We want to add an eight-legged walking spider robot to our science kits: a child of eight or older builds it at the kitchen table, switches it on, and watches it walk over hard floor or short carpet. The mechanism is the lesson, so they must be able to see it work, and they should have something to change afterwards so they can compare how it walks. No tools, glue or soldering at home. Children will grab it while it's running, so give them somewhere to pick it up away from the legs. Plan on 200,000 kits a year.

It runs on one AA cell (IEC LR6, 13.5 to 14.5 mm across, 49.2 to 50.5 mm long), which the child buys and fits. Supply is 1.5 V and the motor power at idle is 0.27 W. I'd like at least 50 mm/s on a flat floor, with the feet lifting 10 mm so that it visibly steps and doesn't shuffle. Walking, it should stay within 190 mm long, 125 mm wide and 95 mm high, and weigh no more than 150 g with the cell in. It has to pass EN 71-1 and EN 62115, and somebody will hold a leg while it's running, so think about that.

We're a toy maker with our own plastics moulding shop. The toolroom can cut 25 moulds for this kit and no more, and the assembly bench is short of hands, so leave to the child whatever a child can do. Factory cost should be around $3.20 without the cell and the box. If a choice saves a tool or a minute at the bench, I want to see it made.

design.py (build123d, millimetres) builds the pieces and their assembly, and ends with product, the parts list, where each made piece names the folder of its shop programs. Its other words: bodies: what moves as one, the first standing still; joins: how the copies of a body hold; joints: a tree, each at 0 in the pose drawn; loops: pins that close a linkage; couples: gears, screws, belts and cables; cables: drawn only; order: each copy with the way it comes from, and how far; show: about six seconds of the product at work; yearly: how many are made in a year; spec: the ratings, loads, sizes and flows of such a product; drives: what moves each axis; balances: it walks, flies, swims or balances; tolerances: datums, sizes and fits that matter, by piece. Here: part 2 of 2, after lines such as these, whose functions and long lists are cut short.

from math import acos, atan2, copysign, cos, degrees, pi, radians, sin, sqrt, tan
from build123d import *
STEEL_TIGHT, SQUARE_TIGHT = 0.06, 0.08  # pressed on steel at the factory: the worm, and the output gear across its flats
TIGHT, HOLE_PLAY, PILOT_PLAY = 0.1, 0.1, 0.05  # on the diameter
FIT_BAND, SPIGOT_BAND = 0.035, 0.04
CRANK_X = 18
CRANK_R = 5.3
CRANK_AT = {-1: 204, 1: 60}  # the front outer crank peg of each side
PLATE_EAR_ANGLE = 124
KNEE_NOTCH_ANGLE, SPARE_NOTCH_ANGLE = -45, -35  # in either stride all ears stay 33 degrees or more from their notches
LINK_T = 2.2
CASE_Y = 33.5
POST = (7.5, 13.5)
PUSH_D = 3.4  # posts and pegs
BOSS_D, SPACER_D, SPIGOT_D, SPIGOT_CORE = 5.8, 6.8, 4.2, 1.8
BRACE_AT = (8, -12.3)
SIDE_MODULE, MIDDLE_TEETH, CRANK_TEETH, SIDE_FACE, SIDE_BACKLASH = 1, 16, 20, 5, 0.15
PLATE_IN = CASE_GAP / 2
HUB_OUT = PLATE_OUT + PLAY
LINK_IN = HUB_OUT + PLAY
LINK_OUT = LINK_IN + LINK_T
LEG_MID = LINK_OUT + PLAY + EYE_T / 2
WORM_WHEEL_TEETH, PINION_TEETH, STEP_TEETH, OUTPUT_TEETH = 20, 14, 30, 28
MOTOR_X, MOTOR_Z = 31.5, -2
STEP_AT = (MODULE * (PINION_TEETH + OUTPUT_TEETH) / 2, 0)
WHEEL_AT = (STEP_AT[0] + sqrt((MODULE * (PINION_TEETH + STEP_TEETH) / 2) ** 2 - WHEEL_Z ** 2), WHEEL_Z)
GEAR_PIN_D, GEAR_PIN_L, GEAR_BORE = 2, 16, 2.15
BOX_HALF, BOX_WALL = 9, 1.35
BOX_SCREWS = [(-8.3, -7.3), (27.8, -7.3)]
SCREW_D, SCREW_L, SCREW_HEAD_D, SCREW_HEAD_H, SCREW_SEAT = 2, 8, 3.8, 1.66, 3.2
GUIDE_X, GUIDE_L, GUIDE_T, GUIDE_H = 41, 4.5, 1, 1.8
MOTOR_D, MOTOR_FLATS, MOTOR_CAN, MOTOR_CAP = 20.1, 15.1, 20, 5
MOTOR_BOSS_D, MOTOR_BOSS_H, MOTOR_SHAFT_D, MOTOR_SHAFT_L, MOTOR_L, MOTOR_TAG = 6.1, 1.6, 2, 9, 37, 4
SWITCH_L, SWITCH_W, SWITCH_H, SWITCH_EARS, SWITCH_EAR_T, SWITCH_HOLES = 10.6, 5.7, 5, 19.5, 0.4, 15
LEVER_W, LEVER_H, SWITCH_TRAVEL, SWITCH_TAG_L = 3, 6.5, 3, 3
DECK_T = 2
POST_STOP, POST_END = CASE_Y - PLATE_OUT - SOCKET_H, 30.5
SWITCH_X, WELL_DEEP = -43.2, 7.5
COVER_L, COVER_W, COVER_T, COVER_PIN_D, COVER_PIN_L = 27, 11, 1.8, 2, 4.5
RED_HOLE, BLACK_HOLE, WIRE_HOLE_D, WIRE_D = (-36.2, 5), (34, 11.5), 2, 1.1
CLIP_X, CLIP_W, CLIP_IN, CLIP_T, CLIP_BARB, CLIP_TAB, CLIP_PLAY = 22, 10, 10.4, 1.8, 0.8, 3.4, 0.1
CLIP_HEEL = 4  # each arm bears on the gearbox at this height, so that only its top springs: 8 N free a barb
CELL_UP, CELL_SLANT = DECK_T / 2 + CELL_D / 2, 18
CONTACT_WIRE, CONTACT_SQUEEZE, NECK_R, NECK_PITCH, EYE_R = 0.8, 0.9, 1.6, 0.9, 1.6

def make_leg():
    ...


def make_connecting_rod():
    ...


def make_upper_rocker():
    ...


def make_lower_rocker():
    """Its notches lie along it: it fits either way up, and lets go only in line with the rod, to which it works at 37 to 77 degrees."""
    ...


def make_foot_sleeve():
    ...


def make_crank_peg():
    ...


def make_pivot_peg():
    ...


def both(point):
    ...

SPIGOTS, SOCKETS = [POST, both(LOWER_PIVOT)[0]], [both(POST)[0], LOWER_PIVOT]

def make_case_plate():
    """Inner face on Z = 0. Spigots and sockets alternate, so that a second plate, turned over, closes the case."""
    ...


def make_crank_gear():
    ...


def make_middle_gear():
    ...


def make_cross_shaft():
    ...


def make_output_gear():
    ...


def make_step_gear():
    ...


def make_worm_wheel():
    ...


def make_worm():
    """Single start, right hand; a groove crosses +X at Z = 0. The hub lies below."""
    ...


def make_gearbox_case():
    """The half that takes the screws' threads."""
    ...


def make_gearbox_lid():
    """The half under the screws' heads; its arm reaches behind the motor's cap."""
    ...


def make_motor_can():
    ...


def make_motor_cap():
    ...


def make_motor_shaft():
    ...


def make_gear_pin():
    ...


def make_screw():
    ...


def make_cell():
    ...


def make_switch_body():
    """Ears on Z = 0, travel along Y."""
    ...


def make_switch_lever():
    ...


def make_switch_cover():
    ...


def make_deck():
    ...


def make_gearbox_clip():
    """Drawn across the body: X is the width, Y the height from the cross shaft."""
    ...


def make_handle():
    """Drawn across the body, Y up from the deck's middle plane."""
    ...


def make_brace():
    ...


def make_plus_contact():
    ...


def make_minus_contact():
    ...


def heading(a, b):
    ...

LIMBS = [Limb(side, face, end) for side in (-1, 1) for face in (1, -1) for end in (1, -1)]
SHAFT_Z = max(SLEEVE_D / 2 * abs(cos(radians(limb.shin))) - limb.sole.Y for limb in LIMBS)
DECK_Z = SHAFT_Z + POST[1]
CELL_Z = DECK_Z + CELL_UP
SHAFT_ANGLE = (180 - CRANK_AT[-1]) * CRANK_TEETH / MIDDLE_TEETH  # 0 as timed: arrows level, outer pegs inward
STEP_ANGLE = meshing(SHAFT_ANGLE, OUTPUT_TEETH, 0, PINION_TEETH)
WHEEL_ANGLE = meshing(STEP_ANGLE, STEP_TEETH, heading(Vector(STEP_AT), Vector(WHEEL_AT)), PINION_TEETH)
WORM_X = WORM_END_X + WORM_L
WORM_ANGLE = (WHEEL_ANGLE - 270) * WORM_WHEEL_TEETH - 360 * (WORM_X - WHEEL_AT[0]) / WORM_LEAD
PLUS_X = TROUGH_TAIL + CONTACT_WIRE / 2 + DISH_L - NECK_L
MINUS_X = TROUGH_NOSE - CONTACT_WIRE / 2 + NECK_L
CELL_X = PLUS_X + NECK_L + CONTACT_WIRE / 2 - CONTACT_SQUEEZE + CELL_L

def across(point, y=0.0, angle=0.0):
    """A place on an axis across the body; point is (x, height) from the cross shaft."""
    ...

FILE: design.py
def along(x, z, way, angle=0.0):
    """A place on an axis along the body, with the piece's X upward."""
    return Location(Plane((x, 0, z), x_dir=(0, 0, 1), z_dir=(way, 0, 0))) * Rot(0, 0, angle)


if __name__ == "__main__":
    plate, crank_gear, middle_gear, gear_pin, screw = make_case_plate(), make_crank_gear(), make_middle_gear(), make_gear_pin(), make_screw()
    leg, rod, upper_rocker, lower_rocker = make_leg(), make_connecting_rod(), make_upper_rocker(), make_lower_rocker()
    crank_peg, pivot_peg, sleeve = make_crank_peg(), make_pivot_peg(), make_foot_sleeve()
    assembly = Compound(children=[
        Pos(0, 0, DECK_Z) * make_deck(),  # Deck-1
        Location(Plane.YZ.shift_origin((0, 0, DECK_Z))) * make_handle(),  # Handle-1
        Location(Plane((CLIP_X, 0, SHAFT_Z), x_dir=(0, 1, 0), z_dir=(1, 0, 0))) * make_gearbox_clip(),  # Gearbox clip-1
        Pos(0, 0, SHAFT_Z + BRACE_AT[1]) * make_brace(),  # Brace-1
        Pos(SWITCH_X, 0, DECK_Z + DECK_T / 2) * make_switch_body(),  # Switch body-1
        Pos(SWITCH_X, -SWITCH_TRAVEL / 2, DECK_Z + DECK_T / 2) * make_switch_lever(),  # Switch lever-1
        Pos(SWITCH_X, 0, DECK_Z + DECK_T / 2) * make_switch_cover(),  # Switch cover-1
        along(PLUS_X, CELL_Z, 1) * make_plus_contact(),  # Plus contact-1
        along(MINUS_X, CELL_Z, -1) * make_minus_contact(),  # Minus contact spring-1
        along(CELL_X, CELL_Z, -1) * make_cell(),  # Cell-1
        across((0, 0)) * make_gearbox_case(),  # Gearbox case-1
        across((0, 0)) * make_gearbox_lid(),  # Gearbox lid-1
        *[across(at, -SCREW_SEAT) * screw for at in BOX_SCREWS],  # Gearbox screw
        along(MOTOR_X, SHAFT_Z + MOTOR_Z, -1) * make_motor_can(),  # Motor can-1
        along(MOTOR_X + MOTOR_CAN, SHAFT_Z + MOTOR_Z, -1) * make_motor_cap(),  # Motor cap-1
        along(MOTOR_X, SHAFT_Z + MOTOR_Z, -1) * make_motor_shaft(),  # Motor shaft-1
        along(WORM_X, SHAFT_Z + MOTOR_Z, -1, WORM_ANGLE) * make_worm(),  # Worm-1
        across(WHEEL_AT, 0, WHEEL_ANGLE) * make_worm_wheel(),  # Worm wheel-1
        across(STEP_AT, 0, STEP_ANGLE) * make_step_gear(),  # Step gear-1
        *[across(at, GEAR_PIN_L / 2) * gear_pin for at in (STEP_AT, WHEEL_AT)],  # Gear pin
        across((0, 0), 0, SHAFT_ANGLE) * make_output_gear(),  # Output gear-1
        across((0, 0), 0, SHAFT_ANGLE) * make_cross_shaft(),  # Cross shaft-1
        *[Pos(0, side * (CASE_Y + face * PLATE_IN), SHAFT_Z) * Rot(0, 0, 90 + 90 * side * face) * Rot(90, 0, 0) * plate for side in (-1, 1) for face in (1, -1)],  # Case plate
        *[across((0, 0), side * CASE_Y, SHAFT_ANGLE) * middle_gear for side in (-1, 1)],  # Middle gear
        *[across((end * CRANK_X, 0), side * CASE_Y, CRANK_AT[side]) * crank_gear for side in (-1, 1) for end in (1, -1)],  # Crank gear
        *[m.place(m.crank, LINK_IN, heading(m.crank, m.knee)) * rod for m in LIMBS],  # Connecting rod
        *[m.place(m.upper, LINK_IN, heading(m.upper, m.hip)) * upper_rocker for m in LIMBS],  # Upper rocker
        *[m.place(m.lower, LEG_MID, heading(m.lower, m.elbow)) * lower_rocker for m in LIMBS],  # Lower rocker
        *[m.place(m.hip, LEG_MID, heading(m.hip, m.knee), -m.end) * leg for m in LIMBS],  # Leg
        *[m.place(m.crank, HUB_OUT, 40) * crank_peg for m in LIMBS],  # Crank peg
        *[m.place(m.lower, LINK_OUT, 120) * pivot_peg for m in LIMBS],  # Pivot peg
        *[Location(Plane(m.at(m.sole, LEG_MID), x_dir=m.way(m.shin + 90), z_dir=-m.way(m.shin))) * sleeve for m in LIMBS],  # Foot sleeve
    ])


def made(folder, material, finish, **more):
    return {"folder": folder, "material": material, "finish": finish, **more}


def hinge(name, on, moves, at, axis=(0, -1, 0), **more):
    return {"name": name, "type": "hinge", "on": on, "moves": moves, "at": list(at), "axis": list(axis), **more}


def gauged(*fits, band=FIT_BAND):
    """Pins and crush ribs, as (point on the axis, diameter), that the mould is tuned to."""
    return [{"at": list(at), "d": round(d, 2), "size": [-band, band]} for at, d in fits]


def put(copies, way, travel, **more):
    return {"put": [copies] if isinstance(copies, str) else copies, "from": list(way), "travel": travel, **more}


def wire(colour, *points):
    """A lead through (x, y, height from the cross shaft, direction)."""
    return {"d": WIRE_D, "finish": f"{colour} plastic", "through": [["frame", [x, y, SHAFT_Z + z], list(way)] for x, y, z, way in points]}


def guided(z):
    """A lead's last points: between the gearbox's ribs, and on to the motor's tag at that height."""
    return [(x, y, z, (1, 0, 0)) for x, y in ((GUIDE_X - GUIDE_L / 2, LEAD_Y), (GUIDE_X + GUIDE_L / 2, LEAD_Y), (TAG_X, TAG_Y))]


BLUE, SMOKE, GREEN = "clear #3434d0 plastic", "clear #6b6660 plastic", "#62c820 plastic"
MOTOR = "small brushed DC motor 130, 1.5 V, 11000 rpm"
SWITCH = "slide switch SS-12F15, SPDT 0.5 A, with mounting ears"
SIDES = {-1: "right", 1: "left"}
RATIO = WORM_WHEEL_TEETH * STEP_TEETH * OUTPUT_TEETH / PINION_TEETH ** 2
TAG_X, TAG_Y = MOTOR_X + MOTOR_CAN + MOTOR_CAP / 2, MOTOR_FLATS / 2 + 2
LEAD_Y, LEAD_Z = (BOX_HALF + CLIP_IN) / 2, CLIP_HEEL + 3.5  # the clip keeps the long lead out of the cranks
SWITCH_TAG_Z = POST[1] + DECK_T / 2 - SWITCH_H - SWITCH_TAG_L + 0.8

bodies = {"frame": ["Deck-1"], "switch lever": ["Switch lever-1"], "motor rotor": ["Motor shaft-1", "Worm-1"], "worm wheel": ["Worm wheel-1"],
          "step gear": ["Step gear-1"], "cross shaft": ["Cross shaft-1", "Output gear-1", "Middle gear-1", "Middle gear-2"]}
joints = [hinge("shaft", "frame", "cross shaft", (0, 0, SHAFT_Z)),
          hinge("step gear", "frame", "step gear", across(STEP_AT).position),
          hinge("worm wheel", "frame", "worm wheel", across(WHEEL_AT).position),
          hinge("motor", "frame", "motor rotor", (MOTOR_X, 0, SHAFT_Z + MOTOR_Z), (-1, 0, 0)),
          {"name": "switch", "type": "slide", "on": "frame", "moves": "switch lever", "at": [SWITCH_X, 0, DECK_Z], "axis": [0, 1, 0],
           "range": [0, SWITCH_TRAVEL], "holds_by": ["Switch lever-1", "Switch body-1"]}]
couples = [{"follows": "step gear", "drive": "shaft", "ratio": -OUTPUT_TEETH / PINION_TEETH, "between": ["Step gear-1", "Output gear-1"]},
           {"follows": "worm wheel", "drive": "step gear", "ratio": -STEP_TEETH / PINION_TEETH, "between": ["Worm wheel-1", "Step gear-1"]},
           {"follows": "motor", "drive": "worm wheel", "ratio": WORM_WHEEL_TEETH, "between": ["Worm-1", "Worm wheel-1"]}]
joins = [["Worm-1", "Motor shaft-1", "press"], ["Output gear-1", "Cross shaft-1", "press"], ["Gearbox clip-1", "Deck-1", "snap"],
         ["Handle-1", "Deck-1", "snap"], ["Switch cover-1", "Deck-1", "press"], ["Cell-1", "Deck-1", "snap"],
         ["Plus contact-1", "Deck-1", "snap"], ["Minus contact spring-1", "Deck-1", "snap"]]
loops, modules = [], []
for k, side in enumerate(SIDES):
    outer, inner, middle, outward = f"Case plate-{2 * k + 1}", f"Case plate-{2 * k + 2}", f"Middle gear-{k + 1}", (0, side, 0)
    gears = {1: f"Crank gear-{2 * k + 1}", -1: f"Crank gear-{2 * k + 2}"}
    cranks = {1: f"{SIDES[side]} front crank", -1: f"{SIDES[side]} rear crank"}
    joins += [[outer, inner, "press"], [inner, "Deck-1", "press"], ["Brace-1", inner, "snap"]]
    steps = [{"put": [inner]}, put(list(gears.values()), outward, 15), put(middle, outward, 15), put(outer, outward, 15)]
    for end, crank in cranks.items():
        bodies[crank] = [gears[end]]
        joints.append(hinge(crank, "frame", crank, across((end * CRANK_X, 0), side * CASE_Y).position))
        couples.append({"follows": crank, "drive": "shaft", "ratio": -MIDDLE_TEETH / CRANK_TEETH, "between": [gears[end], middle]})
    for n, m in enumerate(LIMBS, 1):
        if m.side != side:
            continue
        rod_body, upper_body, lower_body, leg_body = (f"{m.name} {link}" for link in ("rod", "upper rocker", "lower rocker", "leg"))
        bodies |= {rod_body: [f"Connecting rod-{n}"], upper_body: [f"Upper rocker-{n}"], lower_body: [f"Lower rocker-{n}"], leg_body: [f"Leg-{n}", f"Foot sleeve-{n}"]}
        bodies[cranks[m.end]].append(f"Crank peg-{n}")
        joints += [hinge(f"{m.name} crank pin", cranks[m.end], rod_body, m.at(m.crank, LINK_OUT - LINK_T / 2)),
                   hinge(f"{m.name} lower pivot", "frame", lower_body, m.at(m.lower, LEG_MID)),
                   hinge(f"{m.name} upper pivot", "frame", upper_body, m.at(m.upper, LINK_OUT - LINK_T / 2)),
                   hinge(f"{m.name} hip", upper_body, leg_body, m.at(m.hip, LEG_MID))]
        loops += [{"between": [lower_body, rod_body], "at": list(m.at(m.elbow, LEG_MID)), "axis": [0, 1, 0]},
                  {"between": [leg_body, rod_body], "at": list(m.at(m.knee, LEG_MID)), "axis": [0, 1, 0]}]
        joins += [[f"Crank peg-{n}", gears[m.end], "press"], [f"Pivot peg-{n}", outer if m.out == side else inner, "press"], [f"Foot sleeve-{n}", f"Leg-{n}", "press"]]
        # each eared pin goes through its keyhole at one angle, and is then turned to its working angle
        thigh, rod_way, upper_way = heading(m.hip, m.knee), heading(m.crank, m.knee), heading(m.upper, m.hip)
        turn = lambda joint, angle: {"at": list(m.at(joint, 0)), "axis": [0, -m.end, 0], "angle": angle}
        off, under = (0, m.out, 0), (0, -m.out, 0)
        steps += [{"group": m.name, "steps": [
            {"put": [f"Leg-{n}"]},
            put(f"Upper rocker-{n}", under, 8, turn=turn(m.hip, thigh - upper_way)),
            put(f"Connecting rod-{n}", under, 8, turn=turn(m.knee, thigh + KNEE_NOTCH_ANGLE + 180 - rod_way)),
            put(f"Lower rocker-{n}", off, 8, turn=turn(m.elbow, rod_way - heading(m.lower, m.elbow)))]},
            put(f"@{m.name}", off, 20, turn=turn(m.upper, PLATE_EAR_ANGLE - upper_way)),
            put([f"Pivot peg-{n}", f"Crank peg-{n}"], off, 20)]
    modules += [{"group": f"{SIDES[side]} module", "steps": steps}, put(f"@{SIDES[side]} module", outward, 35)]
fits = {"Worm": gauged(((0, 0, 0), MOTOR_SHAFT_D - STEEL_TIGHT)),
        "Crank peg": gauged(((0, 0, -1), PUSH_D)),
        "Pivot peg": gauged(((0, 0, -1), PUSH_D)),
        "Crank gear": gauged(*[((*at, 1), PUSH_D - TIGHT) for at in both((CRANK_R, 0))]),
        "Case plate": gauged(*[((*at, 1), PUSH_D - TIGHT) for at in SPIGOTS + SOCKETS])
        + gauged(*[((*at, -PLATE_IN - 1), SPIGOT_D) for at in SPIGOTS], *[((*at, -1), SPIGOT_D - TIGHT) for at in SOCKETS], band=SPIGOT_BAND),
        "Deck": gauged(*[((x, side * (POST_STOP + 1), 0), PUSH_D) for x, _ in both(POST) for side in SIDES],
                       *[((SWITCH_X, side * SWITCH_HOLES / 2, 0), COVER_PIN_D - TIGHT) for side in SIDES]),
        "Switch cover": gauged(*[((0, side * SWITCH_HOLES / 2, -1), COVER_PIN_D) for side in SIDES])}

product = {
    "name": "Eight-legged walking spider robot toy kit",
    "yearly": 200000,
    "pieces": {
        "Deck": made("deck", "ABS", BLUE),
        "Handle": made("handle", "ABS", BLUE),
        "Gearbox clip": made("gearbox_clip", "ABS", BLUE),
        "Brace": made("brace", "ABS", BLUE),
        "Switch cover": made("switch_cover", "ABS", BLUE),
        "Case plate": made("case_plate", "ABS", BLUE),
        "Middle gear": made("middle_gear", "ABS", BLUE),
        "Crank gear": made("crank_gear", "ABS", BLUE),
        "Crank peg": made("crank_peg", "ABS", BLUE),
        "Pivot peg": made("pivot_peg", "ABS", BLUE),
        "Timing jig": made("timing_jig", "ABS", BLUE),  # one to a kit; it is a tool for the builder, and doesn't stay on the walker
        "Connecting rod": made("connecting_rod", "ABS", SMOKE),
        "Upper rocker": made("upper_rocker", "ABS", SMOKE),
        "Lower rocker": made("lower_rocker", "ABS", SMOKE),
        "Leg": made("leg", "ABS", SMOKE),
        "Foot sleeve": made("foot_sleeve", "silicone", "#d4188c rubber"),
        "Gearbox case": made("gearbox_case", "ABS", "clear"),
        "Gearbox lid": made("gearbox_lid", "ABS", "clear"),
        "Worm": made("worm", "PA6", "white plastic"),
        "Worm wheel": made("worm_wheel", "acetal (POM)", GREEN),
        "Step gear": made("step_gear", "acetal (POM)", GREEN),
        "Output gear": made("output_gear", "acetal (POM)", GREEN),
        "Cross shaft": made("cross_shaft", "mild steel S235", "nickel"),
        "Plus contact": made("plus_contact", "spring steel", "nickel", flexible=True),
        "Minus contact spring": made("minus_contact_spring", "spring steel", "nickel", flexible=True),
        "Gear pin": {"bought": f"ISO2338 {GEAR_PIN_D}x{GEAR_PIN_L}"},
        "Gearbox screw": {"bought": f"TAPPING {SCREW_D}x{SCREW_L}", "finish": "blackened steel"},
        "Motor can": {"bought": MOTOR, "material": "steel", "finish": "zinc steel", "grams": 15.1},
        "Motor cap": {"bought": MOTOR, "material": "PA6", "finish": "white plastic", "grams": 1.4},
        "Motor shaft": {"bought": MOTOR, "material": "steel", "finish": "steel", "grams": 0.9},
        "Switch body": {"bought": SWITCH, "material": "steel", "finish": "blackened steel", "grams": 1},
        "Switch lever": {"bought": SWITCH, "material": "acetal (POM)", "finish": "black plastic", "grams": 0.1},
        "Cell": {"bought": "CELL AA", "grams": 23},
    },
    "bodies": bodies,
    "joins": joins,
    "joints": joints,
    "loops": loops,
    "couples": couples,
    # The motor is rated 0.5 mN m and stalls at 1.9 on one cell; the greased worm and two spur stages pass 40 % of it.
    "drives": [{"joint": "shaft", "by": ["Motor can-1", "Motor shaft-1"], "rated": 0.017, "peak": 0.065, "speed": round(11000 * 6 / RATIO)}],
    "balances": True,
    "tolerances": {piece: {"features": features} for piece, features in fits.items()},
    # One rail: the AA cell, 1.5 V; 0.18 A idle, 0.4 A walking, 1.7 A at the start and stalled.
    # Plus contact, short red lead, switch, long red lead, motor, black lead, minus contact.
    # The switch is the only stop; there is no driver, fuse, brake, encoder or sensor. Its 0.5 A (at 50 V) covers walking;
    # a held leg overloads it (0.15 W in its contacts) and warms the motor until it is switched off. At a wall the feet slip first.
    "cables": [
        wire("red", (PLUS_X - 2 * EYE_R, 0, CELL_Z - SHAFT_Z + NECK_R, (0, 0.2, 1)), (-38.4, 4, 27, (0.1, 1, 0)), (-37.4, 7.6, 22.8, (0.2, -0.1, -1)), (*RED_HOLE, 16, (0, 0, -1)),
             (*RED_HOLE, 12, (0, 0, -1)), (SWITCH_X + 0.8, 0, SWITCH_TAG_Z, (-1, -0.5, 0))),
        wire("red", (SWITCH_X + 0.8, SWITCH_TRAVEL, SWITCH_TAG_Z, (1, 0, -0.1)), (-37, 3.6, 6.5, (1, 0.4, 0)), (-26, LEAD_Y, LEAD_Z, (1, 0, 0)), (0, LEAD_Y, LEAD_Z, (1, 0, 0)),
             (CLIP_X + CLIP_W / 2, LEAD_Y, LEAD_Z, (1, 0, 0)), *guided(MOTOR_Z + MOTOR_TAG)),
        wire("black", (MINUS_X + 2 * EYE_R, 0, CELL_Z - SHAFT_Z + NECK_R, (0.6, 0.2, 1)), (35, 6, 31, (0, 1, 0)), (*BLACK_HOLE, 16, (0, 0, -1)), (*BLACK_HOLE, 11.5, (0, 0, -1)),
             (BLACK_HOLE[0], LEAD_Y + 1.3, 0, (0, -0.1, -1)), *guided(MOTOR_Z - MOTOR_TAG)),
    ],
    "order": [
        {"put": ["Deck-1"]},
        {"group": "gearbox", "steps": [
            {"put": ["Gearbox case-1"]},
            put(["Gear pin-1", "Gear pin-2"], (0, -1, 0), 20),
            put("Step gear-1", (0, -1, 0), 20),
            put("Worm wheel-1", (0, -1, 0), 20),
            {"group": "shaft", "steps": [{"put": ["Output gear-1"]}, put("Cross shaft-1", (0, -1, 0), 55)]},
            put("@shaft", (0, -1, 0), 55),
            {"group": "motor", "steps": [{"put": ["Motor can-1", "Motor cap-1", "Motor shaft-1"]}, put("Worm-1", (-1, 0, 0), 10)]},
            put("@motor", (0, -1, 0), 25),
            put("Gearbox lid-1", (0, -1, 0), 45),
            put(["Gearbox screw-1", "Gearbox screw-2"], (0, -1, 0), 20)]},
        put("@gearbox", (0, 0, -1), 15),  # it comes with the switch and the three leads soldered on
        put("Gearbox clip-1", (0, 0, -1), 35),
        put(["Switch body-1", "Switch lever-1"], (0, 0, 1), 25),
        put("Switch cover-1", (0, 0, 1), 20),
        put(["Plus contact-1", "Minus contact spring-1"], (0, 0, 1), 15),  # the two free leads are first led through the deck and twisted onto the eyes
        put("Handle-1", (0, 0, 1), 20),  # its legs are spread 5 mm and spring into the deck's side slots
        # Each case's gears are laid in on the timing jig, which is drawn out before the case is closed. Both modules go on the shaft
        # with their arrows level, the right one as timed, the left one after half a turn of its middle gear: 144 degrees of its cranks.
        *modules,
        put("Brace-1", (0, 0, -1), 10),
        *[put(f"Foot sleeve-{n}", m.way(m.shin), 12) for n, m in enumerate(LIMBS, 1)],
        # The cell slides in aslant under the handle, against the spring, and its plus end is pressed down.
        put("Cell-1", (-cos(radians(CELL_SLANT)), 0, sin(radians(CELL_SLANT))), 60, turn={"at": [CELL_X, 0, DECK_Z + DECK_T / 2], "axis": [0, 1, 0], "angle": CELL_SLANT}),
    ],
    "show": [{"move": {"switch": SWITCH_TRAVEL}, "seconds": 0.5}, {"move": {"shaft": -2700}, "seconds": 4.5, "steady": True}, {"move": {"switch": 0}, "seconds": 0.5}],
    "spec": {"size": [140, 110, 70], "grams": 110 + 23, "volts": 1.5, "watts": 0.27},
}
